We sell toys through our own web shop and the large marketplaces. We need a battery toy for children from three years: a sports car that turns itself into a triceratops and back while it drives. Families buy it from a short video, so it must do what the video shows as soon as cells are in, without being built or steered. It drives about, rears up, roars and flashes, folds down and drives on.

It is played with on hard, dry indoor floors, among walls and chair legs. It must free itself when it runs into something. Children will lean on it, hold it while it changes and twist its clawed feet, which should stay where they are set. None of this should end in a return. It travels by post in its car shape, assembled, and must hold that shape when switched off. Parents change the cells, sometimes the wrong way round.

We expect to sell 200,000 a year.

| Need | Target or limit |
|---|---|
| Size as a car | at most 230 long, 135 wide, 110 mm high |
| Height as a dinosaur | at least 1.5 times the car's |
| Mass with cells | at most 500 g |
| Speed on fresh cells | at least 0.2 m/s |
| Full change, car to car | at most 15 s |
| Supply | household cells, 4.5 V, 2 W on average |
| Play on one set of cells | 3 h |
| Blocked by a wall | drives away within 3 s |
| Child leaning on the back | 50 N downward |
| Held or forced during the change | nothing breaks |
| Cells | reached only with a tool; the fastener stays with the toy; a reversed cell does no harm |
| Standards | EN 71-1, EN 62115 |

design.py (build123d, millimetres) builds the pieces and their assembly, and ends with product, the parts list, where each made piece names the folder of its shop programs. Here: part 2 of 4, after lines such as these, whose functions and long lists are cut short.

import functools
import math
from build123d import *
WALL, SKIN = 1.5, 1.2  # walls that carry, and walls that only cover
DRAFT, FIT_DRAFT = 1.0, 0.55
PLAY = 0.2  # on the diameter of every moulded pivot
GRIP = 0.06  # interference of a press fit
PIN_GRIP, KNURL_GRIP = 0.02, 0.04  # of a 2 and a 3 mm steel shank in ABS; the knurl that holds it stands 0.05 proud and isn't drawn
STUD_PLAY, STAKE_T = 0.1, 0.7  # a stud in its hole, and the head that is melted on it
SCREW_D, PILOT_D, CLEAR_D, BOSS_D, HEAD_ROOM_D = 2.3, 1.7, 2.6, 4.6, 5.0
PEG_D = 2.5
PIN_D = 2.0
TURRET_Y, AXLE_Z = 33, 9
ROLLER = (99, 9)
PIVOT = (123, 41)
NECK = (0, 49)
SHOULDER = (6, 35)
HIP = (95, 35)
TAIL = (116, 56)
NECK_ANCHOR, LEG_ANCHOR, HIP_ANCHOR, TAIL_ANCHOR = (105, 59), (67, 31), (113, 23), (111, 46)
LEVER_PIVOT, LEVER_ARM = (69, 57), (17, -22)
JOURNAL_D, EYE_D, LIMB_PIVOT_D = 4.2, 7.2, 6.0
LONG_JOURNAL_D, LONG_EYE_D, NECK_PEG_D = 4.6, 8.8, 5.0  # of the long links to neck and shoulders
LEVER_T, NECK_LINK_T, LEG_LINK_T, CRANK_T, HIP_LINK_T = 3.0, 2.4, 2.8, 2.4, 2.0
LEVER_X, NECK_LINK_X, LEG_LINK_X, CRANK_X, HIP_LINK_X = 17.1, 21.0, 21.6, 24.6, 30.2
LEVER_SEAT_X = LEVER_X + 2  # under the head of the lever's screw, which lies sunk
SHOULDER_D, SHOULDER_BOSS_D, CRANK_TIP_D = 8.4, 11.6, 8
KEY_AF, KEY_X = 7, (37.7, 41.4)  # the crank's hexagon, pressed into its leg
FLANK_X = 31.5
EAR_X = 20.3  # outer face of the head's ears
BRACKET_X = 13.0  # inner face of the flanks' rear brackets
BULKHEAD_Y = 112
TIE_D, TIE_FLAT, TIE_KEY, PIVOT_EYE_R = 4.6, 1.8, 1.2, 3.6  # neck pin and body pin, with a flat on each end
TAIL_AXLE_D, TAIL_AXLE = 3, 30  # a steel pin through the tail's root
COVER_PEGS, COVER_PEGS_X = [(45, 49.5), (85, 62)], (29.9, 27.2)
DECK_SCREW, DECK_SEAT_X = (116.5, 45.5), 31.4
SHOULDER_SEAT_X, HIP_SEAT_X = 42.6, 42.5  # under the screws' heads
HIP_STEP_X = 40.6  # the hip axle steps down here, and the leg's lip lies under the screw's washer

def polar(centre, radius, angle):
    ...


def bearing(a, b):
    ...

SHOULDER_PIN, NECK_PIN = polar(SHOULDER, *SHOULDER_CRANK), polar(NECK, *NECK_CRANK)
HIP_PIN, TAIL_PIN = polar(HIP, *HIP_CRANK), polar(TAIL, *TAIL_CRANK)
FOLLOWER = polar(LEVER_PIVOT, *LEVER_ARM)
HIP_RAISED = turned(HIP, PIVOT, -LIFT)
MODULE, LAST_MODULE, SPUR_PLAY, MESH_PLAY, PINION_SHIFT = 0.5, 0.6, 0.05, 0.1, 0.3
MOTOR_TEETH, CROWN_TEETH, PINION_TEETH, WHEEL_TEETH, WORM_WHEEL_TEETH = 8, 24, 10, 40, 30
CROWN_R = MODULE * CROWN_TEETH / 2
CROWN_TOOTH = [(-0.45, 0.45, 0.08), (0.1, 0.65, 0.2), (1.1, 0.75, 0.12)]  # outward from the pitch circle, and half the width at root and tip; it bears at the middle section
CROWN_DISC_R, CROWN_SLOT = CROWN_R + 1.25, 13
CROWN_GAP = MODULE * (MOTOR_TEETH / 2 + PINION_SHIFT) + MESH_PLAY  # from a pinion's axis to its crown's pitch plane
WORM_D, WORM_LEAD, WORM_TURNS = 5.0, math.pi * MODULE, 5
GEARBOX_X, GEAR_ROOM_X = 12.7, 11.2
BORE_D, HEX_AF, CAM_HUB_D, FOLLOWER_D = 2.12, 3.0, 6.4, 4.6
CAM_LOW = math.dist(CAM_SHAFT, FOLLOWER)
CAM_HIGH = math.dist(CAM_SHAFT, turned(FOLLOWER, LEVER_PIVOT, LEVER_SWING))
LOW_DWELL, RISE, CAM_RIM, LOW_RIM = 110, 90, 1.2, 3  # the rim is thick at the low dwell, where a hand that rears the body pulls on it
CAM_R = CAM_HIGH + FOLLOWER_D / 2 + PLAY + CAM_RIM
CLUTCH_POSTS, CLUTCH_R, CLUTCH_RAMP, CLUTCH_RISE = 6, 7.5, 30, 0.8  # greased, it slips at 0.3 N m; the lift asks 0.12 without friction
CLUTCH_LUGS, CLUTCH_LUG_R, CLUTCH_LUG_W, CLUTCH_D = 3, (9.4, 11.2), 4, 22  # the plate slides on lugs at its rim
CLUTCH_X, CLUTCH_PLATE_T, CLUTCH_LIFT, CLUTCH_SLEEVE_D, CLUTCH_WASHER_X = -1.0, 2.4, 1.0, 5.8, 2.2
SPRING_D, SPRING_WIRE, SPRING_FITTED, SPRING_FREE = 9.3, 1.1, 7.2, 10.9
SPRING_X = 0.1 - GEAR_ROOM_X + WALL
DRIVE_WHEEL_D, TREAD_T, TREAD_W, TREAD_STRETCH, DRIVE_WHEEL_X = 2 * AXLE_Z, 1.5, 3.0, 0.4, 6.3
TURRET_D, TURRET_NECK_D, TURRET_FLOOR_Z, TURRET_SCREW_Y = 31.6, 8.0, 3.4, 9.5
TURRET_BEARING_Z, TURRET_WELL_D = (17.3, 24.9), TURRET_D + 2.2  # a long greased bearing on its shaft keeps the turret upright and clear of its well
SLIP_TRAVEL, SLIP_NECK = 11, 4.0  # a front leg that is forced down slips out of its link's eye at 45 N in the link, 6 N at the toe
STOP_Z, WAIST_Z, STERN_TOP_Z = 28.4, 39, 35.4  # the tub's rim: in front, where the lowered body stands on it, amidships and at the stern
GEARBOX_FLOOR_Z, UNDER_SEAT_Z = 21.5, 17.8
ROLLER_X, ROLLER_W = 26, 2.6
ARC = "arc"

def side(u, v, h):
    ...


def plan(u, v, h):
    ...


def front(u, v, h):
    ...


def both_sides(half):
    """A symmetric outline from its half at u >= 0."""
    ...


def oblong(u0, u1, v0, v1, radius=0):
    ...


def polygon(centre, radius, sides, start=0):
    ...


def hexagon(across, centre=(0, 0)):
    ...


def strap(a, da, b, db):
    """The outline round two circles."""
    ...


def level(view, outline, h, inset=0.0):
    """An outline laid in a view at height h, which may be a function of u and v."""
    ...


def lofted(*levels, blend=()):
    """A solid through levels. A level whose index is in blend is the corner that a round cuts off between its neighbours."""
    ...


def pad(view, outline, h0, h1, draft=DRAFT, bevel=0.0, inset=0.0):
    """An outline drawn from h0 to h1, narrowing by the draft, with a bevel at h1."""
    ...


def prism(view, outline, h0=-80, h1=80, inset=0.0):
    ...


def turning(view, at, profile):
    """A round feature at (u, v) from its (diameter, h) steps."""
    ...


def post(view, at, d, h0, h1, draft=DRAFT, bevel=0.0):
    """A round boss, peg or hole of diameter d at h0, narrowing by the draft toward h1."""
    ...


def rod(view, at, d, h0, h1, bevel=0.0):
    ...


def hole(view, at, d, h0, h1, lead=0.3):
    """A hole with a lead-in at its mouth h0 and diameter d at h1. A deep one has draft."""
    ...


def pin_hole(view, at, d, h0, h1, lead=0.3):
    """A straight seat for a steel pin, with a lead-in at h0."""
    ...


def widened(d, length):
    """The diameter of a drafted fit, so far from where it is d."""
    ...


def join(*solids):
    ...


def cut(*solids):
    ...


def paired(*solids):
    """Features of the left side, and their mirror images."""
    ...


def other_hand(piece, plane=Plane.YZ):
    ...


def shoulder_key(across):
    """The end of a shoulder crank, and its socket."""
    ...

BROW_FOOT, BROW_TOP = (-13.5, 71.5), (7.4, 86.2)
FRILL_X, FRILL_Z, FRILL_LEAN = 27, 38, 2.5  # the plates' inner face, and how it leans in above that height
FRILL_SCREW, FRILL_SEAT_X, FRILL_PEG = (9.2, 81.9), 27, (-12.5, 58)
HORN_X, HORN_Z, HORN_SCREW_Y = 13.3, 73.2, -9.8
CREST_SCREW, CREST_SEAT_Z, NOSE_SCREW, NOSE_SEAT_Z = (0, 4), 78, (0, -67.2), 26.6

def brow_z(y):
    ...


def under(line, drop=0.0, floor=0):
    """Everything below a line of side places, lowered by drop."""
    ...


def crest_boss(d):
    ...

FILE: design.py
def make_brow_horn():
    """As it lies on the head, but about x = 0."""
    rows = [(-44.6, 2.8, 74, 2, 74.6), (-39.6, 3.5, 75.6, 2, 77.9), (-36.4, 3.9, 76.2, 2.2, 78.6), (-35.6, 4, 76.4, 2.3, 79.4), (-28.4, 4.8, 77.2, 2.7, 80.9),
            (-27.4, 4.5, 76.2, 2.5, 80.5), (-9, 5, 76.4, 2.7, 82.1), (-6.2, 2.9, 76.4, 1.4, 80.6)]  # y, half width, shoulder, half top, top
    section = lambda half, shoulder, flat, top, base: both_sides([(half, base), (half - 0.1, shoulder), (flat, top)])
    with BuildPart() as part:
        join(lofted(*[level(front, section(*row[1:], HORN_Z), (lambda x, z, y=row[0], k=k: y + (z - HORN_Z) * (0.5 * (k == 0) - 0.05 * (k == 7)))) for k, row in enumerate(rows)]),
             prism(side, [(-20.4, HORN_Z), (-18.6, 71.6), (-15, 72.6), (-14.6, HORN_Z)], -3.6, 3.6) - prism(side, oblong(-30, 0, 60, 72.1)))
        cut(lofted(level(front, section(2, 74.4, 1, 75.6, 72), -39.6), level(front, section(3.1, 76, 1.6, 78.6, 72), -29), level(front, section(2.4, 76.6, 1.7, 79.3, 72), -22),
                   level(front, section(2.6, 77, 1.8, 80, 72), lambda x, z: -12.2 - 0.03 * (z - 72))), hole(plan, (0, HORN_SCREW_Y), PILOT_D, HORN_Z, 80.4))
    return part.part


def make_crest():
    rows = [(-5.8, 2.8, 77.3, 2.2, 77.8), (-3, 3.9, 79.6, 2.8, 81.8), (8, 4.7, 86.2, 3.1, 89.4), (21, 3.2, 91, 2, 93.4), (25, 2.4, 91.6, 1.6, 93)]  # as the horn's
    base = [(-7, brow_z(-7)), BROW_TOP, (12, 86.3), (26, 91.2)]
    with BuildPart() as part:
        join(lofted(*[level(front, both_sides([(half + 0.3, 70), (half, shoulder), (flat, top)]), y) for y, half, shoulder, flat, top in rows]))
        cut(under(base, -0.02))
        join(crest_boss(BOSS_D + 0.2) & under(base, -0.8))
        cut(hole(plan, CREST_SCREW, PILOT_D, CREST_SEAT_Z, CREST_SEAT_Z + 7))
    return part.part


def frill_place(hand):
    return Pos(hand * FRILL_X, 0, FRILL_Z) * Rot(0, -hand * FRILL_LEAN, 0) * Pos(0, 0, -FRILL_Z)


@functools.cache
def make_frill_left():
    """Upright, with its inner face at x = 0."""
    rim = [(-24.4, 38), (-27, 44.2), (-22.8, 55.2), (-21, 55.8), (-17.8, 66.2), (-14, 68.2), (-3.8, 83.4), (18.8, 95.2), (23.6, 95.4), (25, 92.6), (12, 71.2), (-3.8, 57.8), (-5.6, 46.6), (-19, 38.4)]
    face = [(-23.8, 40.4), (-25.4, 44.2), (-21.8, 54), (-20, 54.8), (-16.6, 65.2), (-13, 67.2), (-2.8, 82.2), (19.2, 93.8), (21.8, 94), (22.2, 92.6), (9.4, 74), (-6.8, 59.6), (-9, 48.4), (-20.4, 41)]
    flash = [(-23.6, 42), (-24.4, 44.2), (-21.2, 52.6), (-17.4, 55.2), (-9, 70.6), (5.8, 78.6), (7.6, 76.6), (-2, 63.8), (-6.4, 62.4), (-18.2, 47.6)]
    with BuildPart() as part:
        join(lofted(level(side, rim, 0), level(side, rim, 2, 0.05), level(side, face, 3.7)), pad(side, flash, 3, 4.5, bevel=0.6),
             pad(side, [(11.2, 84.8), (20.6, 92.6), (21.2, 91.8), (12.2, 83.8)], 3, 4.2, bevel=0.3))
        cut(pad(side, face, -1, 2.1, inset=0.5))
        join(post(side, FRILL_SCREW, 7, 3, -0.1), post(side, FRILL_PEG, 4.4, 3, 0), rod(side, FRILL_PEG, PEG_D - PLAY, 1, -2.2, 0.3))
        cut(rod(side, FRILL_SCREW, CLEAR_D + 0.2, -1, 4), frill_place(1).inverse() * post(side, FRILL_SCREW, HEAD_ROOM_D - 0.2, FRILL_SEAT_X, 31, draft=-3))
    return part.part


def make_frill_right():
    return other_hand(make_frill_left())


# Body
FLANK_TOP = [(23.5, 41.6, 3), (36.6, 51.8), (41.8, 51.5), (57.3, 62.3), (66.7, 62.8), (73.4, 66), (102, 65.4), (BULKHEAD_Y - 0.3, 62)]
FLANK_SECTION = [(FLANK_X, 20), (FLANK_X, 50), (28.8, 62), (26.2, 66.4)]
WIRE_D, LOOM_PITCH, LOOM_X, LOOM_Z, LOOM_CLIPS_Y = 1.0, 1.1, 28.6, 44.6, (76, 55)  # four wires inside the flank
WAIST_RIB, WAIST_RIB_X, RIB_T = (14.4, 37), 22.5, 1.3  # its front end, which also stops a crank that has slipped
SILL_Y, SILL_Z = (35, 80), LOOM_Z - 3 * LOOM_PITCH - (WIRE_D + RIB_T) / 2  # the rib runs out along the lower edge as a sill, on which the wires lie
TIE_SEAT = TIE_KEY + 1.6  # from a flank's inner face to the head of a tie pin's screw
SPEAKER_Y, SPEAKER_Z, SPEAKER_D, SPEAKER_RIM = 27, 67.4, 27, 2.0  # the top of its rim
SPEAKER_SCREWS = [polar((0, SPEAKER_Y), SPEAKER_D / 2 + 2.1, a) for a in (55, 125, 235, 305)]


def tie_socket(centre):
    """Keeps a tie pin from turning with its screws."""
    r = TIE_D / 2 + 0.07
    a = math.degrees(math.asin((TIE_FLAT + 0.07) / r))
    return [polar(centre, r, 180 - a), (*polar(centre, r, 270), ARC), polar(centre, r, a)]


def flank_skin(inset):
    """What lies inside the flank's outer face, less inset."""
    return prism(front, [(0, 20), *[(x - inset, z) for x, z in FLANK_SECTION], (0, 66.4)], -20, 140)

@functools.cache
def make_flank_left():
    outline = [polar(NECK, 3.9, 100), (*polar(NECK, 3.9, 150), ARC), polar(NECK, 3.9, 200), (0, 35), (1.8, 30.8, ARC), (6, 29), (27.8, 34.5), (35.4, 38.5), (84, 38.8), (91, 30.4), (99, 30.4),
               (BULKHEAD_Y - 0.3, 38.5), *FLANK_TOP[::-1], (12, 47)]
    bracket = [(BULKHEAD_Y - 1.5, 39.1), (114, 39.1), (119, 37.6), polar(PIVOT, PIVOT_EYE_R, 265), (*polar(PIVOT, PIVOT_EYE_R, 340), ARC), polar(PIVOT, PIVOT_EYE_R, 90), (122.4, 44.7), polar(TAIL, 3.7, 20), (*polar(TAIL, 3.7, 60), ARC), polar(TAIL, 3.7, 100),
               (BULKHEAD_Y + 0.5, 59), (BULKHEAD_Y - 1.5, 59)]
    ridge = [WAIST_RIB, *[(y, SILL_Z) for y in SILL_Y]]
    waist = [(y, z + s * RIB_T / 2) for s in (1, -1) for y, z in ridge[::s]]
    bearing_x = CRANK_X + CRANK_T + PLAY
    skin, panel = flank_skin(0), [(43, 40.4), (50, 43.4), (59.5, 43.5), (64.6, 50.1), (80, 50.3), (80, 40.4)]
    with BuildPart() as part:
        join(prism(side, outline) & (skin - flank_skin(WALL + 0.1)))
        # Raised panel, rib and stripe ledge
        join(pad(side, panel, FLANK_X - 1, FLANK_X + 0.7, bevel=0.6),
             *[prism(side, relief) & (flank_skin(-0.5) - flank_skin(1)) for relief in ([(54.8, 45.4), (56.4, 45.4), (68, 58.6), (66.6, 58.8)], [(54.4, 55), (55.2, 55.8), (62, 52.4), (61.2, 51.6)],
                                                                                   [(25, 41.4), (37, 50.8), (42, 50.5), (56, 60.3), (56.6, 59.4), (42.6, 48.4), (37.6, 48.4), (26, 39.6)])])
        # Bulkhead and bracket for the body pin and the tail
        join(lofted(level(side, oblong(BULKHEAD_Y - 1.9, BULKHEAD_Y - 0.3, 38.8, 59.3), FLANK_X - 0.5), level(side, oblong(BULKHEAD_Y - 1.6, BULKHEAD_Y, 39, 59.1), BRACKET_X)) & flank_skin(0.5), pad(side, bracket, BRACKET_X + 1.6, BRACKET_X),
             post(side, TAIL, 6.8, BRACKET_X + 1, ROOT_HALF + PLAY), post(side, TAIL, 5.6, BRACKET_X + 1, TAIL_AXLE / 2 + 1), post(side, DECK_SCREW, BOSS_D + 0.6, BRACKET_X + 1, DECK_SEAT_X - 1.6, draft=0.8))
        join(post(side, PIVOT, 2 * PIVOT_EYE_R - 0.2, BRACKET_X + 1, BRACKET_X + TIE_SEAT),
             *[pad(side, strap(HIP, 1.5, (BULKHEAD_Y - 1.1, z), 1.5), FLANK_X - 0.5, LEVER_X + LEVER_T + 0.5, FIT_DRAFT) for z in (39.9, 45.6)])  # webs from the lift pin to the bulkhead
        # Ribs across the waist and from the shoulder to the neck, and the foot that stands on the tub in the car's pose
        join(pad(side, waist, FLANK_X - 0.5, WAIST_RIB_X, FIT_DRAFT) & prism(plan, [(WAIST_RIB_X - 1, 0), (WAIST_RIB_X - 1, 42), (LOOM_X - 1.6, 64), (LOOM_X - 0.8, 90), (FLANK_X, 90), (FLANK_X, 0)]),
             *[pad(side, strap(SHOULDER, RIB_T, end, RIB_T), FLANK_X - 0.5, bearing_x + PLAY, FIT_DRAFT) for end in (NECK, WAIST_RIB)],
             prism(side, oblong(SHOULDER[0] - 3, SHOULDER[0] + 3, STOP_Z, SHOULDER[1]), FLANK_X - 0.5, bearing_x + PLAY))
        # Neck boss, shoulder bearing, hip axle with the lift pin behind it, pegs for the back cover
        join(post(side, NECK, 7.4, FLANK_X - 0.5, EAR_X + 0.2), *[post(side, SHOULDER, SHOULDER_BOSS_D, FLANK_X - 0.5, x, FIT_DRAFT) for x in (bearing_x, KEY_X[0] - PLAY)],
             post(side, HIP, LIMB_PIVOT_D, FLANK_X - 0.5, HIP_STEP_X, FIT_DRAFT, 0.3), rod(side, HIP, JOURNAL_D, HIP_STEP_X - 1, HIP_SEAT_X, 0.2),
             turning(side, HIP, [(8, FLANK_X - 0.5), (5.6, LEVER_X + LEVER_T + 0.3), (JOURNAL_D, LEVER_X + LEVER_T + 0.3), (JOURNAL_D, LEVER_X + 0.5), (JOURNAL_D - 1, LEVER_X)]),
             *[rod(side, at, PEG_D, x + 0.5, x - 2.2, 0.3) for at, x in zip(COVER_PEGS, COVER_PEGS_X)])
        # Clips that press the wires on the sill
        join(*[pad(side, oblong(y - 2, y + 2, LOOM_Z + WIRE_D / 2, LOOM_Z + WIRE_D / 2 + 1), FLANK_X - 0.5, LOOM_X - 0.8, FIT_DRAFT, 0.2) for y in LOOM_CLIPS_Y])
        cut(post(side, NECK, HEAD_ROOM_D + 0.2, FLANK_X + 1, EAR_X + 0.2 + TIE_SEAT), rod(side, NECK, CLEAR_D, 19, 24), hole(side, SHOULDER, SHOULDER_D + PLAY, bearing_x, KEY_X[0]),
            hole(side, HIP, PILOT_D, HIP_SEAT_X, 31), post(side, HIP, 2.2, LEVER_X - 1, 29.5, draft=0.5), rod(side, PIVOT, CLEAR_D, 12, 17), hole(side, DECK_SCREW, PILOT_D, DECK_SEAT_X - 1.6, 15.4),
            pin_hole(side, TAIL, TAIL_AXLE_D + 0.05, ROOT_HALF + PLAY, TAIL_AXLE / 2 + 0.05),
            *[pad(side, tie_socket(at), x - 0.1, x + depth, draft, inset=-wide) for at, x in ((PIVOT, BRACKET_X), (NECK, EAR_X + PLAY)) for depth, draft, wide in ((TIE_KEY, DRAFT, 0), (0.4, 45, 0.45))])
    return part.part


def make_flank_right():
    return other_hand(make_flank_left())


# Rows of the back: y, and its side's (x, z) from the bottom up
BACK_FRONT = [(4.5, [(28.2, 38), (27.6, 53), (25, 61.6), (19.5, 67), (11, 71)]), (23, [(28.4, 38), (27.8, 53.4), (25.2, 62), (19.5, 69), (11, 73.8)]),
              (43, [(28.4, 38), (27.8, 54), (25.2, 63), (19.5, 71), (11.5, 76)])]
BACK_REAR = [(41.5, [(29.7, 38), (29.5, 50), (26.9, 62), (23.6, 67), (21.4, 73.3), (15.6, 75.8)]), (57, [(29.7, 38), (29.5, 50), (26.9, 62), (23.6, 67), (21.4, 73.3), (15.6, 75.4)]),
             (68, [(29.7, 38), (29.5, 50), (26.9, 62), (24.2, 66), (21.4, 69.6), (15.6, 70.6)]), (100, [(29.7, 38), (29.5, 50), (26.9, 62), (24.2, 66), (21.4, 69.4), (15.6, 70.4)]),
             (BULKHEAD_Y, [(29.7, 38), (29.5, 50), (27.3, 60), (24.2, 63.6), (21, 65.4), (15.6, 66)])]


def back_body(inset):
    shift = lambda half: both_sides([(half[0][0], 36 - 2 * inset), *half[1:]])
    rear = [(BACK_REAR[0][0] + inset, BACK_REAR[0][1]), *BACK_REAR[1:-1], (BULKHEAD_Y + inset, BACK_REAR[-1][1])]
    fore = [(BACK_FRONT[0][0] - inset, BACK_FRONT[0][1]), BACK_FRONT[1], (BACK_FRONT[2][0] + 2 * inset, BACK_FRONT[2][1])]
    leaning = lambda rows, k: lambda x, z: rows[k][0] + 0.012 * (z - 62) * ((k == 0) - (k == len(rows) - 1))
    return [lofted(*[level(front, shift(half), leaning(rows, k), inset) for k, (_, half) in enumerate(rows)]) for rows in (fore, rear)]


def back_cross_holes():
    return paired(*[turning(side, at, [(PEG_D - GRIP, 24), (PEG_D - GRIP, x - 0.7), (PEG_D + 0.8, x - 0.25), (PEG_D + 0.8, 32)]) for at, x in zip(COVER_PEGS, COVER_PEGS_X)])


@functools.cache
def make_back_cover():
    skirt = [(0, 54), (4.6, 53.6), (5, 49), (12, 46), (23.5, 40.2), (36.6, 50.2), (41, 49.8), (42, 46.4), (48.4, 46.4), (49, 54), (57.3, 60.8), (66.7, 61.4), (73.4, 64.4), (81, 64.2), (81.6, 59), (88.4, 59), (89, 64),
             (102, 63.8), (BULKHEAD_Y + 1, 60.6)]
    fin = [(42, 74), (42.6, 77.2), (58.8, 76.6), (64.6, 81.6), (79, 81.6), (82, 70), (60, 70)]
    rail = [(BULKHEAD_Y - 4, 65), (BULKHEAD_Y - 4, 67.8), (114, 66.6), (120.4, 61.4), (120.4, 60), (114, 63.6)]
    with BuildPart() as part:
        join(*back_body(0))
        # Engine relief: ribs, blocks, cylinder heads and the stop for the head
        join(*paired(*[pad(side, oblong(y, y + 2.4, 54.6, 61.4), 23.5, 27.9, bevel=0.6) for y in (5.4, 9.2, 13, 16.8)],
                     pad(side, [(5, 46), (5, 54.6), (18, 54.8), (23.4, 52.6), (23.4, 39.5)], 26.5, 28.9, bevel=0.6),
                     pad(side, [(8.6, 52.8), (16.8, 52.9), (15.4, 47.8), (12.6, 48.4)], 28, 29.7, bevel=0.6), pad(side, [(15.6, 45), (21.7, 45.4), (21.4, 41), (18.6, 41)], 28, 29.6, bevel=0.5),
                     pad(side, [(24.2, 53.8), (24.2, 60.2), (30.4, 64), (30.4, 53.8)], 23.5, 28.9, bevel=0.9), pad(side, [(30.9, 53.8), (30.9, 64.2), (41.8, 64.4), (41.8, 53.8)], 23.5, 28.1, bevel=0.8),
                     pad(side, [(24.2, 61), (24.2, 64.2), (29.2, 68.8), (41.8, 68.9), (41.8, 63)], 19, 25.3, bevel=1.2), pad(side, [(24.2, 40), (24.2, 53.3), (41.8, 53.3), (41.8, 46)], 26.5, 28.8, bevel=0.5),
                     pad(side, [(4.8, 52.6), (7, 55.6), (9.2, 52.6)], 27, 32.6, bevel=0.3),
                     prism(side, fin) & prism(front, [(13, 68), (16, 68), (15.3, 82), (13.5, 82)], 0, 120), prism(side, rail, 13, 17.4)))
        # Vents and windows in their raised panel, and the frame of the sound holes
        join(*paired(prism(side, [(42, 54), (42, 72.9), (57.4, 72.9), (57.4, 63.6), (43.6, 54)], 18, 32) & back_body(-0.6)[1]),
             (pad(plan, oblong(-9.4, 9.4, 16.6, 41, 2.6), 70, 80) - pad(plan, oblong(-8, 8, 18, 40, 1.4), 69, 81, -DRAFT)) & back_body(-0.6)[0])
        skin = back_body(0.4)[1]
        cut(*paired(*[prism(side, recess, 18, 32) - skin for recess in ([(42.6, 57.6), (44.6, 65.2), (46.4, 65.2), (44.4, 57.8)], [(46, 59.4), (47.6, 65.2), (49.4, 65.2), (47.8, 59.6)],
                                                                     [(49.4, 61.2), (50.6, 65.2), (54.4, 65.2), (54.6, 63.6)], oblong(45, 49.7, 68.6, 72.4, 0.8), oblong(51, 56, 68.6, 72.4, 0.8))]))
        cut(*back_body(SKIN + 0.05), under(skirt, floor=20), prism(side, [(4, 56.4), (9, 63), (10.6, 75), (4, 75)]), prism(plan, oblong(-11.6, 11.6, 104, 125), 50, 80))
        # Eyelet and sound holes
        join(prism(side, [(45.2, 75), (45.3, 77.6), (48, 80.4, ARC), (50.7, 77.6), (50.8, 75)], -0.9, 0.9))
        cut(prism(side, [(46.65, 72), (46.7, 77.7), (48, 79, ARC), (49.3, 77.7), (49.35, 72)], -1, 1), *[rod(plan, (3 * i, y), 1.5, 68, 78) for i in range(-2, 3) for y in range(20, 39, 3)])
        # Seats for the speaker, holes for the flanks' pegs
        join(*[post(plan, at, BOSS_D + 1.4, 76, SPEAKER_Z) & back_body(0.6)[0] for at in SPEAKER_SCREWS],
             *[rod(plan, at, BOSS_D - 0.6, SPEAKER_Z + 0.5, SPEAKER_Z - SPEAKER_RIM) for at in SPEAKER_SCREWS])
        cut(*[hole(plan, at, PILOT_D, SPEAKER_Z - SPEAKER_RIM, 71 if at[1] < SPEAKER_Y else 73.8) for at in SPEAKER_SCREWS], *back_cross_holes())
    return part.part


def deck_cross_holes():
    return paired(turning(side, DECK_SCREW, [(CLEAR_D, 29), (CLEAR_D, DECK_SEAT_X), (HEAD_ROOM_D, DECK_SEAT_X), (HEAD_ROOM_D, 35)]))


def make_rear_deck():
    # Plans: z, and (x, y) from the front corner round to the middle
    bumper = [(38.4, [(32.9, 0), (32.6, 126.6), (18.1, 130.1)]), (40, [(32.9, 0), (32.6, 126.4), (18.1, 130)]), (46, [(32.7, 0), (32.4, 122.6), (18.7, 127)])]
    blocks = [(46, [(32.2, 0), (31.8, 122), (19.2, 125.8)]), (56, [(30.8, 0), (30.4, 120.4), (18.2, 123.2)]), (60, [(28, 0), (27.4, 118.6), (19.6, 120)]), (61.6, [(27, 0), (26.8, 113.6), (20, 114)])]

    def stacked(rows, inset, inner=None):
        def row(half):
            corners = [(x, y or BULKHEAD_Y + 0.1 - 2 * inset) for x, y in half]
            return both_sides(corners) if inner is None else [*corners, (inner + 0.15, corners[-1][1]), (inner, corners[0][1])]
        return lofted(*[level(plan, row(half), lambda x, y: z - 0.012 * (y - 122), inset) for z, half in rows])

    shoulder = [(BULKHEAD_Y + 0.1, 45.5), (BULKHEAD_Y + 0.1, 59.6), (121.8, 59.2), (124.4, 45.5)]
    on_bumper = lambda proud: stacked([(z, [(x, y and y + proud) for x, y in half]) for z, half in bumper], 0)
    on_blocks = lambda proud: stacked([(z, [(x, y and y + proud) for x, y in half]) for z, half in blocks[:2]], 0)
    with BuildPart() as part:
        join(stacked(bumper, 0), *paired(stacked(blocks, 0, 17.6), prism(side, shoulder, 11.4, 18.6)), prism(side, [(120, 45.5), (120, 48), (124.2, 47.9), (124.9, 45.5)], -12, 12),
             *[pad(front, oblong(x0, x1, 45.8, z), 123, 126, bevel=0.3) for x0, x1, z in ((-16.4, -7.2, 47), (-6.4, 6.4, 47.6), (7.2, 16.4, 47))])
        # Lamp panels, number plate recess and louvres
        join(*paired(prism(front, [(19.4, 45), (30.4, 45), (30.4, 41), (25, 39.6), (19.4, 40.6)], 120, 135) & on_bumper(0.5)))
        cut(prism(front, oblong(-17, 17, 41, 44.6), 120, 135) - on_bumper(-0.4), *paired(*[prism(front, oblong(x, x + 2.4, 47.6, 54.6), 118, 130) - on_blocks(-0.6) for x in (20.2, 23.5, 26.8)]))
        # The room inside leaves a land for each flank's boss
        lands = Compound(paired(pad(front, oblong(DECK_SEAT_X - 1.65, 34, 42.6, 48.4), 122, 110, FIT_DRAFT) + prism(front, oblong(DECK_SEAT_X - 1.65, 34, 42.6, 48.4), 122, 130)))
        cut(stacked([(37, bumper[0][1]), bumper[1], (44.5, [(32.7, 0), (32.4, 123.3), (18.5, 127.3)])], WALL) - lands,
            (stacked([(44, blocks[0][1]), (55.4, blocks[1][1]), (58.2, [(29.2, 0), (28.8, 119.2), (19, 121.4)])], WALL + 0.3) - lands) & prism(side, [(100, 40), (100, 58.4), (120.2, 57.8), (123.2, 44), (123.4, 40)]),
            prism(side, [(100, 44), (100, 70), (130, 70), (130, 48), (123.2, 48), (123.2, 44)], -11.4, 11.4), prism(plan, both_sides([(16.55, 100), (16.3, 120.3)]), 50, 70),
            prism(side, strap(PIVOT, 2 * PIVOT_EYE_R + 0.5, (100, PIVOT[1]), 2 * PIVOT_EYE_R + 1.2), -16.2, 16.2))
        cut(*deck_cross_holes())
    return part.part


# Tail
SEAM_Z, POD_X, POD_FLOOR_Z, TAIL_FLOOR_Z, TAIL_SEAT_Z = 72.5, 34, 67.4, 71.3, 73.1
TAIL_SCREWS = [(0, 98), (POD_X, 78), (-POD_X, 78), (POD_X, 117), (-POD_X, 117)]
TAIL_ROOFS = {78: 88.3, 98: 95.8, 117: 83.7}  # over the screws, by their y
ROOT_HALF, ROOT_R, SLOT_HALF = 11, 8, 3.7
NOSE = [(51.6, 3.4, 79.6, 2.4, 81), (57, 8, 80, 4.6, 84.4), (67, 12.2, 81, 6, 89.6), (81, 12.6, 83, 6.8, 90.6)]  # y, half width, shoulder, half top, top
NOSE_SEAM = [(50, 77.8), (58, 77.2), (68, SEAM_Z)]


def tiers(x, rows):
    """A block about x through plans (z, y0, y1, half width, corner, and the front corner if it differs)."""
    cornered = lambda y0, y1, half, c, fore=0: [(x + u, v) for u, v in both_sides([(half - (fore or c), y0), (half, y0 + (fore or c) * 1.3), (half, y1 - c), (half - c, y1)])]
    return lofted(*[level(plan, cornered(*row[1:]), row[0]) for row in rows])


def nose(inset, base):
    return lofted(*[level(front, both_sides([(half + 0.2 - inset, base), (half - inset, shoulder - inset * 0.6), (flat - inset / 2, top - inset * 1.1)]), lambda x, z, y=y, k=k: y + (k == 0) * (inset * 1.2 + 0.04 * (z - 77)) - (k == 3) * 0.015 * (z - 77))
                    for k, (y, half, shoulder, flat, top) in enumerate(NOSE)])


def make_tail_top():
    cowl = [(SEAM_Z, 55.7, 85.6, 11.6, 1, 4), (79, 60.2, 85.4, 11.4, 1), (84.6, 64.1, 85.2, 11.2, 1), (89.8, 67.7, 81.4, 7.2, 1)]
    barrel = [(SEAM_Z, 83, 111, 10.9, 0.5), (83.2, 83, 110.8, 10.5, 0.5), (87.2, 83, 110.6, 6.6, 0.5)]
    collar = [(SEAM_Z, 95.4, 111.3, 11.4, 0.5), (83.5, 95.6, 111.1, 11, 0.5), (87.8, 95.8, 110.9, 6.8, 0.5)]
    breech = [(SEAM_Z, 109, 127.8, 10.4, 1.6), (79.6, 109, 127.4, 10.1, 1.6), (85.2, 109, 121.6, 6, 1)]
    rib = [(SEAM_Z, 120, 129.5, 3.8, 0.4), (79.8, 120, 129.2, 3.6, 0.4), (83.6, 120, 124.6, 3.4, 0.4)]
    hump = [(SEAM_Z, 77, 124.3, 14.4, 0.6), (76, 77.2, 123.5, 14.3, 0.6), (87.2, 78, 118.4, 14, 0.6), (97.3, 91, 110, 8.8, 0.6)]
    prow = both_sides([(6.6, 76), (14.9, 91), (14.9, 126)])
    arm = [(SEAM_Z, 89, 107, 7, 0.5), (80, 89.3, 106.7, 7, 0.5), (83.4, 92.6, 103.4, 7, 0.5)]
    face = lambda z: 55.7 + (z - SEAM_Z) * 12 / 17.3  # the slanted muzzle
    muzzle = prism(side, [(50, 74), (face(74) + 2.4, 74), (face(83.4) + 2.4, 83.4), (face(83.4) + 2.55, 92), (50, 92)], 0, 60) & pad(
        plan, [(POD_X + u, v) for u, v in both_sides([(5.4, 56.4), (8.4, 60), (8.4, 64), (5.4, 66.2)])], 73, 92, draft=-1)
    pod_room = [(SEAM_Z - 1, 59.4, 126.2, 9.1, 1), (79.2, 64.8, 125.8, 8.7, 1), (82.4, 67, 122.2, 6.8, 1), (83.7, 67.9, 120.6, 5.2, 1)]
    cowl_room = [(SEAM_Z - 1, 67.6, 84.2, 10.4, 1), (84.1, 67.9, 83.8, 9.95, 1), (88.55, 69.2, 80.6, 6.6, 1)]
    barrel_room = [(SEAM_Z - 1, 82, 109.6, 9.7, 0.5), (82.7, 82.2, 109.4, 9.3, 0.5), (85.95, 82.4, 109.2, 6.1, 0.5)]
    fin_room = [(82, 86.4, 112, 1.15, 0.3), (91.8, 95.6, 111, 0.75, 0.3)]
    collar_room = [(SEAM_Z - 1, 96.7, 110, 10.15, 0.5), (83, 96.9, 109.8, 9.8, 0.5), (86.55, 97.1, 109.6, 6.3, 0.5)]
    rib_room = [(SEAM_Z - 1, 121, 128.2, 2.5, 0.3), (79.3, 121.2, 127.9, 2.3, 0.3), (82.3, 121.4, 124.2, 2.1, 0.3)]
    vent_room = [(SEAM_Z - 1, 70.4, 77.8, 11.3, 0.3), (79.2, 70.8, 77.4, 11, 0.3)]
    window = lambda grown: pad(plan, oblong(10.2 - grown, 17, 99.6 - grown, 107.4 + grown), 89 - grown, 99, -DRAFT)
    with BuildPart() as part:
        join(nose(0, 70) - under([*NOSE_SEAM, (82, SEAM_Z)]), tiers(0, hump) & pad(plan, prow, SEAM_Z, 99),
             *paired(tiers(18.5, arm), *[tiers(POD_X, rows) for rows in (cowl, barrel, collar, breech, rib)]))
        # Fins, sights and vents of the pods
        join(*paired(tiers(POD_X, [(85, 85, 113.8, 2.4, 0.5), (92.2, 94, 112.4, 1.9, 0.5), (94.1, 96.4, 110.4, 1.3, 0.4)]), tiers(POD_X, [(89, 68.8, 76, 2.9, 0.4), (92.4, 71, 74.8, 2, 0.4)]),
                     lofted(*[level(plan, [(44, 85.8), (x, 88 + d), (x + 0.4, 111.4 - d), (44, 112.6)], z) for z, x, d in ((SEAM_Z, 49.2, 0), (76.6, 49, 0.2), (78.6, 47, 1))]),
                     *[lofted(*[level(plan, [(POD_X + s * u, v) for u, v in ((10, y0), (x, y0 + 1), (x, y1 - 1), (10, y1))], z) for z, x, y0, y1 in ((SEAM_Z, 12.6, 63, 79), (79.6, 12.3, 70, 78.4), (81.2, 11, 71.4, 78))])
                       for s in (1, -1)]))
        cut(*paired(muzzle))
        # Ears at the hump's rear corners, triangle, nose slot and side windows
        join(*paired(pad(plan, oblong(10.8, 14.8, 117, 124.7), SEAM_Z, 76.2, draft=3)))
        join(lofted(level(plan, [(0, 80.6), (5.4, 91.4), (-5.4, 91.4)], lambda x, y: 87.6 + 0.776 * (y - 79.6)), level(plan, [(0, 82), (4.4, 90.6), (-4.4, 90.6)], lambda x, y: 89.3 + 0.776 * (y - 79.6))))
        cut(prism(plan, [(0, 84.2), (2.8, 89.6), (-2.8, 89.6)], 88, 99) - under([(80, 88.8), (92, 98.1)]), prism(plan, both_sides([(1.2, 60), (2.2, 63), (2.2, 70)]), 80, 95) - nose(0.5, 68),
            *paired(window(0)))
        cut(nose(WALL, 66), tiers(0, [(SEAM_Z - 1, 79.4, 123.2, 13.2, 0.6), (75.8, 79.6, 122.2, 13.05, 0.6), (86.6, 79.8, 117.3, 12.3, 0.6), (96.05, 91.6, 109.4, 7.4, 0.6)]) & pad(plan, prow, SEAM_Z - 1, 99, inset=SKIN) - Compound(paired(window(SKIN))),
            *paired(*[tiers(POD_X, rows) for rows in (pod_room, cowl_room, barrel_room, fin_room, collar_room, rib_room, vent_room)], pad(plan, oblong(42, 46.7, 89.8, 109.8), SEAM_Z - 1, 77.2),
                    tiers(18.5, [(SEAM_Z - 1, 90.2, 105.8, 9, 0.5), (79.5, 90.5, 105.5, 9, 0.5), (82.2, 93.1, 102.9, 9, 0.5)])))
        join(*[post(plan, at, BOSS_D + 0.1, TAIL_ROOFS[at[1]] + 0.6, SEAM_Z + 2, draft=0.7) for at in TAIL_SCREWS])
        cut(*[hole(plan, at, PILOT_D, SEAM_Z + 2, min(TAIL_ROOFS[at[1]], 88)) for at in TAIL_SCREWS])
    return part.part


def tail_cross_holes():
    return paired(hole(side, TAIL, TAIL_AXLE_D + 0.12, ROOT_HALF, SLOT_HALF - 0.5),
                  turning(side, TAIL_PIN, [(PIN_D + 0.7, ROOT_HALF), (PIN_D + 0.08, ROOT_HALF - 0.3), (PIN_D - PIN_GRIP, SLOT_HALF + 2.8), (PIN_D - PIN_GRIP, SLOT_HALF - 0.5)]))


def make_tail_bottom():
    floor = [(SEAM_Z, 83, 127.8, 10.7, 1.2), (71.4, 83, 127.7, 10.6, 1.2), (POD_FLOOR_Z, 83, 123, 7, 1)]
    lip = [(SEAM_Z, 55.7, 85.6, 11.6, 1, 4), (71.2, 55.8, 85.5, 11.5, 1, 4), (POD_FLOOR_Z - 0.3, 60.4, 85, 7.4, 1, 1.6)]
    plate = both_sides([(3.6, 51.6), (8.2, 57), (12.4, 67), (12.8, 81), (14.4, 91), (14.4, 124.3)])
    root = [(TAIL[0] - ROOT_R - 0.4, SEAM_Z), polar(TAIL, ROOT_R, 181.5), (*polar(TAIL, ROOT_R, 270), ARC), polar(TAIL, ROOT_R - 0.3, 359),
            (TAIL[0] + ROOT_R - 0.2, 63.5), (TAIL[0] + ROOT_R + 0.1, 63.5), (TAIL[0] + ROOT_R + 0.3, SEAM_Z)]  # with a seam across its back
    root_room = [(TAIL[0] - ROOT_R + 1.1, 74), polar(TAIL, ROOT_R - WALL, 181.5), (*polar(TAIL, ROOT_R - WALL, 270), ARC), polar(TAIL, ROOT_R - WALL, 359), (TAIL[0] + ROOT_R - 1.2, 74)]
    across = lambda half: prism(front, both_sides([(half - 0.25, 47), (half + 0.05, 75)]), 100, 130)
    seam = [*NOSE_SEAM, (126, SEAM_Z)]
    with BuildPart() as part:
        join(prism(plan, plate, 60, 80) & (under(seam) - under(seam, SEAM_Z - TAIL_FLOOR_Z)), prism(side, root) & across(ROOT_HALF),
             *paired(pad(plan, oblong(12, 26, 89, 107), SEAM_Z, TAIL_FLOOR_Z), tiers(POD_X, floor), tiers(POD_X, lip), tiers(POD_X, [(SEAM_Z, 120, 129.5, 3.8, 0.4), (70.6, 120, 129.2, 3.6, 0.4), (68, 120, 124, 3.4, 0.4)]),
                     tiers(POD_X, [(68, 60.4, 67.6, 6.6, 0.5), (65.8, 62, 66, 5.4, 0.5)]), pad(plan, [(43, 88.4), (47.2, 89.4), (47.2, 110), (43, 111)], SEAM_Z, 70.6, bevel=0.6)))
        pin_lands = paired(pad(plan, oblong(SLOT_HALF - 1, ROOT_HALF + 1, TAIL_PIN[0] - 2.2, 126), 46, TAIL_PIN[1] + 2.6),
                           pad(plan, oblong(ROOT_HALF - 4, ROOT_HALF + 1, TAIL[0] - 3.2, 126), 46, TAIL[1] + 3))  # bear the link's pin and the axle
        cut((prism(side, root_room) & across(ROOT_HALF - WALL)) - pin_lands, prism(side, [(100, 40), (100, 53), (117, 60), (118, 66.8), (130, 66.8), (130, 40)], -SLOT_HALF, SLOT_HALF),
            *paired(tiers(POD_X, [(SEAM_Z + 0.5, 58, 126.4, 9.6, 1, 2.4), (POD_FLOOR_Z + SKIN, 61.4, 122.4, 6.4, 1)]),
                    tiers(POD_X, [(SEAM_Z + 0.5, 59, 82.6, 10.6, 1, 2.6), (71.8, 59.2, 82.5, 10.3, 1, 2.4), (POD_FLOOR_Z + 0.9, 62, 82.2, 6.9, 1)])), *tail_cross_holes())
        # Sockets for the top's bosses
        join(*[post(plan, at, 8, TAIL_FLOOR_Z + 0.5 if at[0] == 0 else POD_FLOOR_Z + 0.6, SEAM_Z + 3) for at in TAIL_SCREWS])
        cut(*[s for at in TAIL_SCREWS for s in (post(plan, at, HEAD_ROOM_D + 0.2, 66, TAIL_SEAT_Z), rod(plan, at, CLEAR_D, 70, 76), rod(plan, at, BOSS_D + 0.2, SEAM_Z + 2, 77))])
    return part.part


EXHAUST_Y, EXHAUST_Z, EXHAUST_X, EXHAUST_PEG_X, KNOB_PEG_D = 125, 26.4, 14, 21, 3.0


def stud(view, at, d, root, seat, staked):
    """A stud from root through the other piece to seat: with its melted head, or as moulded, with that head's plastic in its length."""
    head, way = d + 1.2, math.copysign(1, seat - root)
    if staked:
        return turning(view, at, [(d, root), (d, seat), (head, seat), (head, seat + way * STAKE_T)])
    return rod(view, at, d, root, seat + way * STAKE_T * (head / d) ** 2, 0.2)


def make_exhaust_panel(staked=True):
    frame = both_sides([(21.6, 17.2), (23.6, 19), (23.6, 34.3)])
    field = both_sides([(20.6, 18.6), (22.2, 20), (22.2, 31), (17.6, 33.4), (10, 33.4), (8.4, 32)])
    y, cone = EXHAUST_Y, (EXHAUST_X, EXHAUST_Z)
    with BuildPart() as part:
        join(pad(front, frame, y, y + 2.4, bevel=0.4))
        cut(pad(front, field, y + 3, y + 1.3, draft=10))
        join(*paired(pad(front, polygon(cone, 7.9, 6), y + 1, y + 2.6, bevel=0.7), turning(front, cone, [(12.4, y + 1), (12, y + 4.2), (10, y + 5.9)]), stud(front, (EXHAUST_PEG_X, EXHAUST_Z), PEG_D, y + 1, y - SKIN - 0.15, staked)),
             pad(front, polygon((0, EXHAUST_Z + 1), 5.8, 8, 22.5), y + 1, y + 2, bevel=0.4), pad(front, oblong(-0.5, 0.5, 18, 23), y + 1, y + 1.8))
        cut(*paired(turning(front, cone, [(9.4, y - 1), (9, y + 3), (7.6, y + 3.6)]), post(front, cone, 8, y + 6.2, y + 4.9, draft=8)), rod(front, (0, EXHAUST_Z + 1), KNOB_PEG_D + STUD_PLAY, y - 1, y + 3),
            post(front, (0, EXHAUST_Z + 1), KNOB_PEG_D + 2.2, y - 1, y + 0.8))
        join(*paired(post(front, cone, 4.6, y + 4.6, y + 5.9, draft=8), *[post(front, polar(cone, 3.4, 60 * k + 30), 1.2, y + 4.6, y + 5.6) for k in range(6)]))
        cut(*paired(rod(front, cone, 2.2, y, y + 7)))
    return part.part


def make_knob(staked=True):
    """Axis z, seat at z = 0."""
    with BuildPart() as part:
        join(pad(plan, polygon((0, 0), 4.5, 8, 22.5), 0, 2, bevel=0.8), pad(plan, oblong(-1.3, 1.3, -3.4, 3.4), 1, 3.4, bevel=0.6), stud(plan, (0, 0), KNOB_PEG_D, 0.5, -1.2, staked))
    return part.part


# Drive. Wheels on level shafts have their own z along the car's x.


def teeth(count, module=MODULE, shift=0.0):
    """The outline of an involute gear of 20 degrees, with a tooth on +x."""
    pitch, pressure = module * count / 2, math.radians(20)
    base, tip, root = pitch * math.cos(pressure), pitch + module * (0.95 + shift), pitch - module * (1.25 - shift)
    involute = lambda a: math.tan(a) - a
    half = lambda r: math.degrees((math.pi / 2 + 2 * shift * math.tan(pressure) - 0.08) / count + involute(pressure) - involute(math.acos(min(base / r, 1))))
    foot = max(base, root)
    flank = [(root, ())] * (root < base) + [(foot, ()), ((foot + tip) / 2, (ARC,)), (tip, ())]
    return [(*polar((0, 0), r, 360 * k / count + hand * half(r)), *mark) for k in range(count) for hand in (-1, 1) for r, mark in flank[::-hand]]


def pinion_teeth(z0, z1, count=PINION_TEETH, module=MODULE):
    return prism(plan, teeth(count, module, PINION_SHIFT), z0, z1)

def wheel_teeth(z0, z1, module=MODULE):
    return prism(plan, teeth(WHEEL_TEETH, module, -PINION_SHIFT), z0, z1)


def crown_teeth():
    """Face teeth that point to +z, with their pitch plane at z = 0, on their disc."""
    tooth = lofted(*[level(side, both_sides([(root, -0.7), (tip, 0.42)]), CROWN_R + out) for out, root, tip in CROWN_TOOTH])
    return [rod(plan, (0, 0), 2 * CROWN_DISC_R, -1.9, -0.62), *[tooth.rotate(Axis.Z, 360 * k / CROWN_TEETH) for k in range(CROWN_TEETH)]]


def centre_bore(d, z0, z1):
    return turning(plan, (0, 0), [(d + 0.4, z0), (d, z0 + 0.2), (d, z1 - 0.2), (d + 0.4, z1)])


def meshed(centre, count, phase, other, other_count):
    """The angle at which the gear at other meshes with the one at centre."""
    way = bearing(centre, other)
    return way + 180 + (180 + (way - phase) * count) / other_count


def make_pinion():
    """On the motor and at the foot of the turret shaft."""
    with BuildPart() as part:
        join(pinion_teeth(-2, 2, MOTOR_TEETH))
        cut(centre_bore(PIN_D - GRIP, -2, 2))
    return part.part


def make_shaft_pinion():
    """On the crown shaft."""
    with BuildPart() as part:
        join(pinion_teeth(-2, 2))
        cut(centre_bore(PIN_D - GRIP, -2, 2))
    return part.part


def make_turret_gear():
    with BuildPart() as part:
        join(wheel_teeth(0, 2.5), post(plan, (0, 0), 5.4, 1, -3.1), rod(plan, (0, 0), 5, 1, 3.1))
        cut(centre_bore(PIN_D - GRIP, -3.1, 3.1), post(plan, (0, 0), 16, 2.6, 1.5) - rod(plan, (0, 0), 5, 0, 3))
    return part.part


def make_crown_gear():
    """On the crown shaft and on the drive axle."""
    with BuildPart() as part:
        join(*crown_teeth(), rod(plan, (0, 0), 5, -1, CROWN_GAP - DRIVE_WHEEL_X + 0.05))
        cut(centre_bore(PIN_D - GRIP, CROWN_GAP - DRIVE_WHEEL_X + 0.05, -0.62))
    return part.part


def make_worm():
    """One start, right-handed. The thread's crest crosses +x at z = 0."""
    root, tip, crest, flank = WORM_D / 2 - 0.62, WORM_D / 2 + 0.45, 26, 88
    half = WORM_TURNS * WORM_LEAD / 2
    on = lambda r, a: polar((0, 0), r, a)
    with BuildPart() as part:
        with BuildSketch(Plane.XY.offset(-half).rotated((0, 0, 180 * WORM_TURNS))) as section:
            with BuildLine():
                ThreePointArc(on(tip, -crest), on(tip, 0), on(tip, crest))
                ThreePointArc(on(root, crest + flank), on(root, 180), on(root, -crest - flank))
                for hand in (1, -1):
                    Spline([on(tip + (root - tip) * k / 6, hand * (crest + flank * k / 6)) for k in range(7)])
            make_face()
        turn = Solid.extrude_linear_with_rotation(section.sketch.face(), (0, 0, -half), (0, 0, WORM_LEAD), 360)
        join(*[turn.translate((0, 0, k * WORM_LEAD)) for k in range(WORM_TURNS)])
        add(turning(plan, (0, 0), [(2 * root - 0.2, -half), (2 * tip + 0.4, 1.4 - half), (2 * tip + 0.4, half - 1.4), (2 * root - 0.2, half)]), mode=Mode.INTERSECT)
        cut(rod(plan, (0, 0), PIN_D - GRIP, -half - 1, half + 1))
    return part.part


def make_worm_wheel():
    with BuildPart() as part:
        join(prism(plan, teeth(WORM_WHEEL_TEETH), -1.1, 1.1), post(plan, (0, 0), 6.7, 0, 6.4), pinion_teeth(6.3, 9.8), rod(plan, (0, 0), 4.4, 0, -1.6))
        cut(centre_bore(BORE_D, -1.6, 9.8))
    return part.part


def make_second_gear():
    with BuildPart() as part:
        join(wheel_teeth(7.2, 9.6), pinion_teeth(3.4, 7.3), rod(plan, (0, 0), 3.9, 3.5, 0.6))
        cut(post(plan, (0, 0), 16, 9.7, 8.6) - rod(plan, (0, 0), 4.4, 8, 8.8), centre_bore(BORE_D, 0.6, 8.8))
    return part.part


def make_third_gear():
    with BuildPart() as part:
        join(wheel_teeth(3.7, 6.4), pinion_teeth(-1.3, 3.8, module=LAST_MODULE), rod(plan, (0, 0), 3.9, 6, 7))
        cut(centre_bore(BORE_D, -1.3, 7), post(plan, (0, 0), 16, 6.5, 5.2) - rod(plan, (0, 0), 5.4, 5, 7))
    return part.part


def clutch_posts(grown):
    return [post(plan, polar((0, 0), CLUTCH_R, 360 * k / CLUTCH_POSTS), 4 + 4 * grown, CLUTCH_X - 0.1, CLUTCH_X + CLUTCH_RISE + grown, draft=90 - CLUTCH_RAMP) for k in range(CLUTCH_POSTS)]


def clutch_lugs(play, z0, z1, draft):
    """They stand between the posts."""
    lug = pad(plan, oblong(CLUTCH_LUG_R[0] - play, CLUTCH_LUG_R[1] + play, -CLUTCH_LUG_W / 2 - play, CLUTCH_LUG_W / 2 + play), z0, z1, draft)
    return [lug.rotate(Axis.Z, 180 / CLUTCH_POSTS + 360 * k / CLUTCH_LUGS) for k in range(CLUTCH_LUGS)]


def make_clutch_hub(staked=True):
    """Pressed on the cam shaft. It carries spring, plate and gear, and is staked over the washer, so the spring's thrust stays within the clutch."""
    back, stop, grip = SPRING_X - WALL, SPRING_X + SPRING_FITTED - CLUTCH_LIFT, SPRING_X + 6
    with BuildPart() as part:
        join(post(plan, (0, 0), CLUTCH_D + 1, SPRING_X, back), *clutch_lugs(0, SPRING_X - 0.1, CLUTCH_X - 0.4, FIT_DRAFT), post(plan, (0, 0), SPRING_D - 2 * SPRING_WIRE - PLAY, SPRING_X - 0.1, stop, FIT_DRAFT),
             post(plan, (0, 0), widened(CLUTCH_SLEEVE_D, 2), stop - 0.1, CLUTCH_WASHER_X, FIT_DRAFT), stud(plan, (0, 0), 5.2, CLUTCH_WASHER_X - 0.1, CLUTCH_WASHER_X + 1, staked))
        cut(prism(plan, hexagon(HEX_AF - GRIP), back - 1, grip), pad(plan, hexagon(HEX_AF - GRIP), grip, 6, -FIT_DRAFT))
    return part.part


def make_clutch_gear():
    """Loose on the clutch hub: the posts of the clutch plate sit in its pits."""
    with BuildPart() as part:
        join(wheel_teeth(CLUTCH_X, 2.9, LAST_MODULE))
        cut(post(plan, (0, 0), 18.6, 3, 1.2), *clutch_posts(0.05))
        join(post(plan, (0, 0), 9, 1, CLUTCH_WASHER_X))  # bears on the washer
        cut(centre_bore(CLUTCH_SLEEVE_D + PLAY, CLUTCH_X, CLUTCH_WASHER_X))
    return part.part


def make_clutch_plate():
    back, seat = CLUTCH_X - CLUTCH_PLATE_T, SPRING_X + SPRING_FITTED
    with BuildPart() as part:
        join(rod(plan, (0, 0), CLUTCH_D, CLUTCH_X, back), *clutch_posts(0))
        cut(*clutch_lugs(0.05, back - 1, CLUTCH_X + 1, 0), post(plan, (0, 0), SPRING_D + 0.4, back - 0.1, seat), rod(plan, (0, 0), CLUTCH_SLEEVE_D + PLAY, back, CLUTCH_X + 1))
    return part.part


def coil(d, wire, length):
    with BuildPart() as part:
        with BuildSketch():
            Circle(d / 2)
            Circle(d / 2 - wire, mode=Mode.SUBTRACT)
        extrude(amount=length)
    return part.part


def make_clutch_spring():
    return coil(SPRING_D, SPRING_WIRE, SPRING_FITTED)


CAM_SHAFT_HALF = LEVER_X - 0.3


def make_cam_shaft():
    with BuildPart() as part:
        with BuildSketch():
            RegularPolygon(HEX_AF / 2, 6, major_radius=False)
        extrude(amount=CAM_SHAFT_HALF, both=True)
    return part.part


def cam_track(offset):
    """The path of the follower's centre, moved outward by offset."""
    start, lift, points = LOW_DWELL / 2, CAM_HIGH - CAM_LOW, []
    for k in range(9):
        r = CAM_LOW + lift * (1 - math.cos(math.pi * k / 8)) / 2
        slope = lift * math.pi / 2 * math.sin(math.pi * k / 8) / math.radians(RISE)
        angle = start + RISE * k / 8
        points.append((*polar(polar((0, 0), r, angle), offset, angle - math.degrees(math.atan2(slope, r))), *[ARC] * (k % 2)))
    return [*points, (-CAM_HIGH - offset, 0, ARC), *[(p[0], -p[1], *p[2:]) for p in points[::-1]], (CAM_LOW + offset, 0, ARC)]


def make_cam():
    """A closed groove in the outer face. The low dwell lies on +x."""
    web, floor, face = GEARBOX_X + PLAY, GEARBOX_X + PLAY + WALL, LEVER_X - PLAY
    slope = [polar((0, 0), r, a) for r, a in ((3.8, 98), (7, 117), (9.3, 133), (CAM_HIGH - 4.9, 150))]
    island = [*slope, (4.9 - CAM_HIGH, 0, ARC), *[(x, -y) for x, y in slope[::-1]], (-3.8, 0, ARC)]
    with BuildPart() as part:
        join(pad(plan, cam_track(CAM_R - CAM_HIGH), web, face, draft=0.6), post(plan, (0, 0), 2 * (CAM_LOW + FOLLOWER_D / 2 + PLAY + LOW_RIM), web, face, draft=0.6),
             rod(plan, (0, 0), CAM_HUB_D, web + 1, GEAR_ROOM_X - 0.1, 0.2))
        cut(prism(plan, cam_track(FOLLOWER_D / 2 + PLAY), floor, face + 1) - prism(plan, cam_track(-FOLLOWER_D / 2), floor - 1, face + 2), prism(plan, island, floor, face + 1),
            pad(plan, hexagon(HEX_AF - GRIP), face, GEAR_ROOM_X - 0.1, draft=-0.55))
    return part.part


@functools.cache
def make_lift_lever_left():
    way, reach, face = bearing(LEVER_PIVOT, HIP), math.dist(LEVER_PIVOT, HIP), LEVER_X + LEVER_T
    near, far = polar(LEVER_PIVOT, math.dist(LEVER_PIVOT, HIP_RAISED) - 0.8, way), polar(LEVER_PIVOT, reach + 0.5, way)
    slot = strap(near, JOURNAL_D + PLAY, far, JOURNAL_D + PLAY)
    with BuildPart() as part:
        join(*[pad(side, outline, LEVER_X, face, FIT_DRAFT) for outline in (strap(LEVER_PIVOT, 9.6, far, 7.8), strap(LEVER_PIVOT, 7, FOLLOWER, 7), strap(FOLLOWER, 7, near, 7))],
             rod(side, FOLLOWER, FOLLOWER_D, LEVER_X + 1, LEVER_X - 2.5, 0.3))
        cut(prism(side, slot, 10, 25), pad(side, slot, face + 0.1, face - 0.4, draft=45, inset=-0.45), hole(side, LEVER_PIVOT, JOURNAL_D + PLAY, LEVER_X, LEVER_SEAT_X),
            post(side, LEVER_PIVOT, 6.8, LEVER_SEAT_X - PLAY, face + 1, -DRAFT))
    return part.part


def make_lift_lever_right():
    return other_hand(make_lift_lever_left())


def flat_link(length, width, thickness, eye_d, journal_d, end_d):
    """With its eye on the anchor at the origin."""
    with BuildPart() as part:
        with BuildSketch():
            with Locations((length / 2, 0)):
                Rectangle(length, width)
            Circle(eye_d / 2)
            with Locations((length, 0)):
                Circle(end_d / 2)
        extrude(amount=thickness)
        cut(pin_hole(plan, (0, 0), journal_d + PLAY, thickness, 0, 0.2))
    return part.part


def make_shoulder_link():
    """The eye on the crank opens into a slot through a springy neck. Lifting the leg again clicks the crank's pin back in."""
    length, r = math.dist(LEG_ANCHOR, SHOULDER_PIN), (LONG_JOURNAL_D + PLAY) / 2
    eye, far = (length, 0), (length - SLIP_TRAVEL, 0)
    rail = [(length, SLIP_NECK / 2), (length - 1.8, SLIP_NECK / 2), (length - 5, r), (far[0], r)]
    with BuildPart() as part:
        add(flat_link(length, 6.4, LEG_LINK_T, LONG_EYE_D, LONG_JOURNAL_D, 7))
        join(prism(plan, strap(eye, LONG_EYE_D, far, LONG_EYE_D), 0, LEG_LINK_T))
        cut(prism(plan, [*rail, (far[0] - r, 0, ARC), *[(x, -y) for x, y in rail[::-1]]], -1, 4), rod(plan, eye, 2 * r, -1, 4))
    return part.part


def make_neck_link():
    """Its peg turns in an ear of the head. A rib on each face, where there is room, keeps it from buckling."""
    length = math.dist(NECK_ANCHOR, NECK_PIN)
    end, ear = (length, 0), NECK_LINK_T + NECK_LINK_X - EAR_X - 0.3
    with BuildPart() as part:
        add(flat_link(length, 5.2, NECK_LINK_T, LONG_EYE_D, LONG_JOURNAL_D, 8.4))
        join(pad(plan, oblong(43, length - 10, -0.8, 0.8), NECK_LINK_T - 0.1, NECK_LINK_T + 2.4), pad(plan, oblong(5, 56, -0.8, 0.8), 0.1, -1.6),
             rod(plan, end, 7.4, 1, ear), post(plan, end, NECK_PEG_D + 0.04, 1, ear + 4.5, FIT_DRAFT, 0.4))
        cut(post(plan, end, 2, 0, ear + 3))
    return part.part


def make_hip_link():
    """Its peg runs through the rear leg, where a screw keeps it."""
    length, tip = math.dist(HIP_ANCHOR, HIP_PIN), HIP_SEAT_X - HIP_LINK_X
    with BuildPart() as part:
        add(flat_link(length, 4.4, HIP_LINK_T, EYE_D, JOURNAL_D, EYE_D))
        join(post(plan, (length, 0), widened(JOURNAL_D, tip - 1), 1, tip, FIT_DRAFT, 0.2))
        cut(hole(plan, (length, 0), PILOT_D, tip, tip - 6.5), post(plan, (length, 0), 1.8, 0, tip - 7.7))
    return part.part


def make_tail_link():
    """The black hook that shows in the tail's root."""
    y, z = TAIL_PIN
    hook = [(y - 2.5, z - 0.4), (y - 2.4, z + 2.4, 2), (y + 2.5, z + 2.4, 0.8), (y + 2.5, z - 5, 1), polar(TAIL_ANCHOR, 2.6, -55), (*polar(TAIL_ANCHOR, 2.6, 215), ARC), polar(TAIL_ANCHOR, 2.6, 125), (y - 3.6, z - 2.6)]
    with BuildPart() as part:
        join(*paired(pad(side, hook, 0, SLOT_HALF - 0.3, draft=0.6)))
        cut(*paired(*[hole(side, at, BORE_D, SLOT_HALF - 0.3, 0) for at in (TAIL_PIN, TAIL_ANCHOR)], post(side, (y - 0.2, z - 4), 2, SLOT_HALF, 0.7)))
    return part.part


@functools.cache
def make_shoulder_crank_left():
    face, core = CRANK_X + CRANK_T, KEY_X[0] - 2
    with BuildPart() as part:
        join(prism(side, strap(SHOULDER, SHOULDER_BOSS_D - PLAY, SHOULDER_PIN, CRANK_TIP_D), CRANK_X, face), post(side, SHOULDER, widened(SHOULDER_D, KEY_X[0] - face), face, KEY_X[0], FIT_DRAFT),
             shoulder_key(KEY_AF), rod(side, SHOULDER_PIN, LONG_JOURNAL_D, face, LEG_LINK_X - PLAY, 0.2))
        cut(hole(side, SHOULDER, PILOT_D, KEY_X[1], core - 0.1), post(side, SHOULDER, 5, CRANK_X - 0.1, core), hole(side, SHOULDER_PIN, PILOT_D, LEG_LINK_X - PLAY, face))
    return part.part


def make_shoulder_crank_right():
    return other_hand(make_shoulder_crank_left())


TIE_PILOT_DEPTH = 7.5


def tie_pin(flank_x):
    """A pivot that also ties the flanks together: each end sits in a socket and takes a screw."""
    half = flank_x + TIE_KEY
    with BuildPart() as part:
        join(turning(side, (0, 0), [(TIE_D - 0.6, -half), (TIE_D, 0.3 - half), (TIE_D, half - 0.3), (TIE_D - 0.6, half)]))
        cut(*paired(hole(side, (0, 0), PILOT_D, half, half - TIE_PILOT_DEPTH), prism(side, oblong(-3, 3, TIE_FLAT, 3), flank_x - 0.1, half + 1)))
    return part.part


def make_neck_pin():
    return tie_pin(EAR_X + 0.2)


def make_body_pin():
    return tie_pin(BRACKET_X)


def make_drive_wheel():
    """The flange lies at z = 0. Both wheels are fast on the axle: while they grip they hold the turret straight, and when they spin it swings."""
    seat = DRIVE_WHEEL_D - 2 * TREAD_T
    with BuildPart() as part:
        join(turning(plan, (0, 0), [(seat + 1.2, 0), (seat + 1.1, 0.9), (seat + 0.03, 0.9), (seat - 0.03, TREAD_W + 0.6), (seat - 0.6, TREAD_W + 0.9), (4.4, TREAD_W + 0.9), (4.4, TREAD_W + 1.1)]))
        cut(centre_bore(PIN_D - GRIP, 0, TREAD_W + 1.1), post(plan, (0, 0), seat - 2.8, 4, 1.4) - rod(plan, (0, 0), 5, 0, 5))
    return part.part


def make_tread():
    with BuildPart() as part:
        with BuildSketch(Plane.XY.offset(0.9)):
            Circle(DRIVE_WHEEL_D / 2)
            Circle((DRIVE_WHEEL_D - 2 * TREAD_T - TREAD_STRETCH) / 2, mode=Mode.SUBTRACT)
        extrude(amount=TREAD_W)
    return part.part


def make_roller():
    d, half = 2 * ROLLER[1], ROLLER_W / 2
    with BuildPart() as part:
        join(turning(plan, (0, 0), [(d - 0.6, -half), (d, 0), (d - 0.6, half)]))
        cut(centre_bore(BORE_D, -half, half), *[post(plan, (0, 0), d - 3.6, s * (half + 0.1), s * 0.7) - rod(plan, (0, 0), 5, -4, 4) for s in (1, -1)])
    return part.part


AXLE_RIBS_X = (-12, -6.1, 10.5)  # where each rib begins
TURRET_NECK_Z = (GEARBOX_FLOOR_Z - 0.1, GEARBOX_FLOOR_Z + 2)


def make_turret_housing():
    """About the turret's axis. The turret gear's hub rests on its top."""
    foot, (neck, flange), (low, top) = TURRET_FLOOR_Z + WALL, TURRET_NECK_Z, TURRET_BEARING_Z
    with BuildPart() as part:
        join(turning(plan, (0, 0), [(TURRET_D, foot), (TURRET_D - 0.5, 19), (TURRET_D - 2, 19.9), (11.4, 19.9), (11.2, neck), (TURRET_NECK_D, neck), (TURRET_NECK_D, flange), (11.2, flange), (11.2, top)]))
        cut(post(plan, (0, 0), TURRET_D - 2 * SKIN, foot - 1, 18.4), post(plan, (0, 0), TURRET_NECK_D, 18, neck - WALL))
        join(*[pad(plan, oblong(x, x + WALL, -3, 3), 19, AXLE_Z, draft=0.6) for x in AXLE_RIBS_X], *[post(plan, (0, s * TURRET_SCREW_Y), BOSS_D + 0.4, 19, foot) for s in (1, -1)],
             post(plan, (0, 0), BOSS_D, neck, low))
        cut(centre_bore(BORE_D, low, top), rod(side, (0, AXLE_Z), BORE_D, -13, 13), *[hole(plan, (0, s * TURRET_SCREW_Y), PILOT_D, foot, 17) for s in (1, -1)])
    return part.part
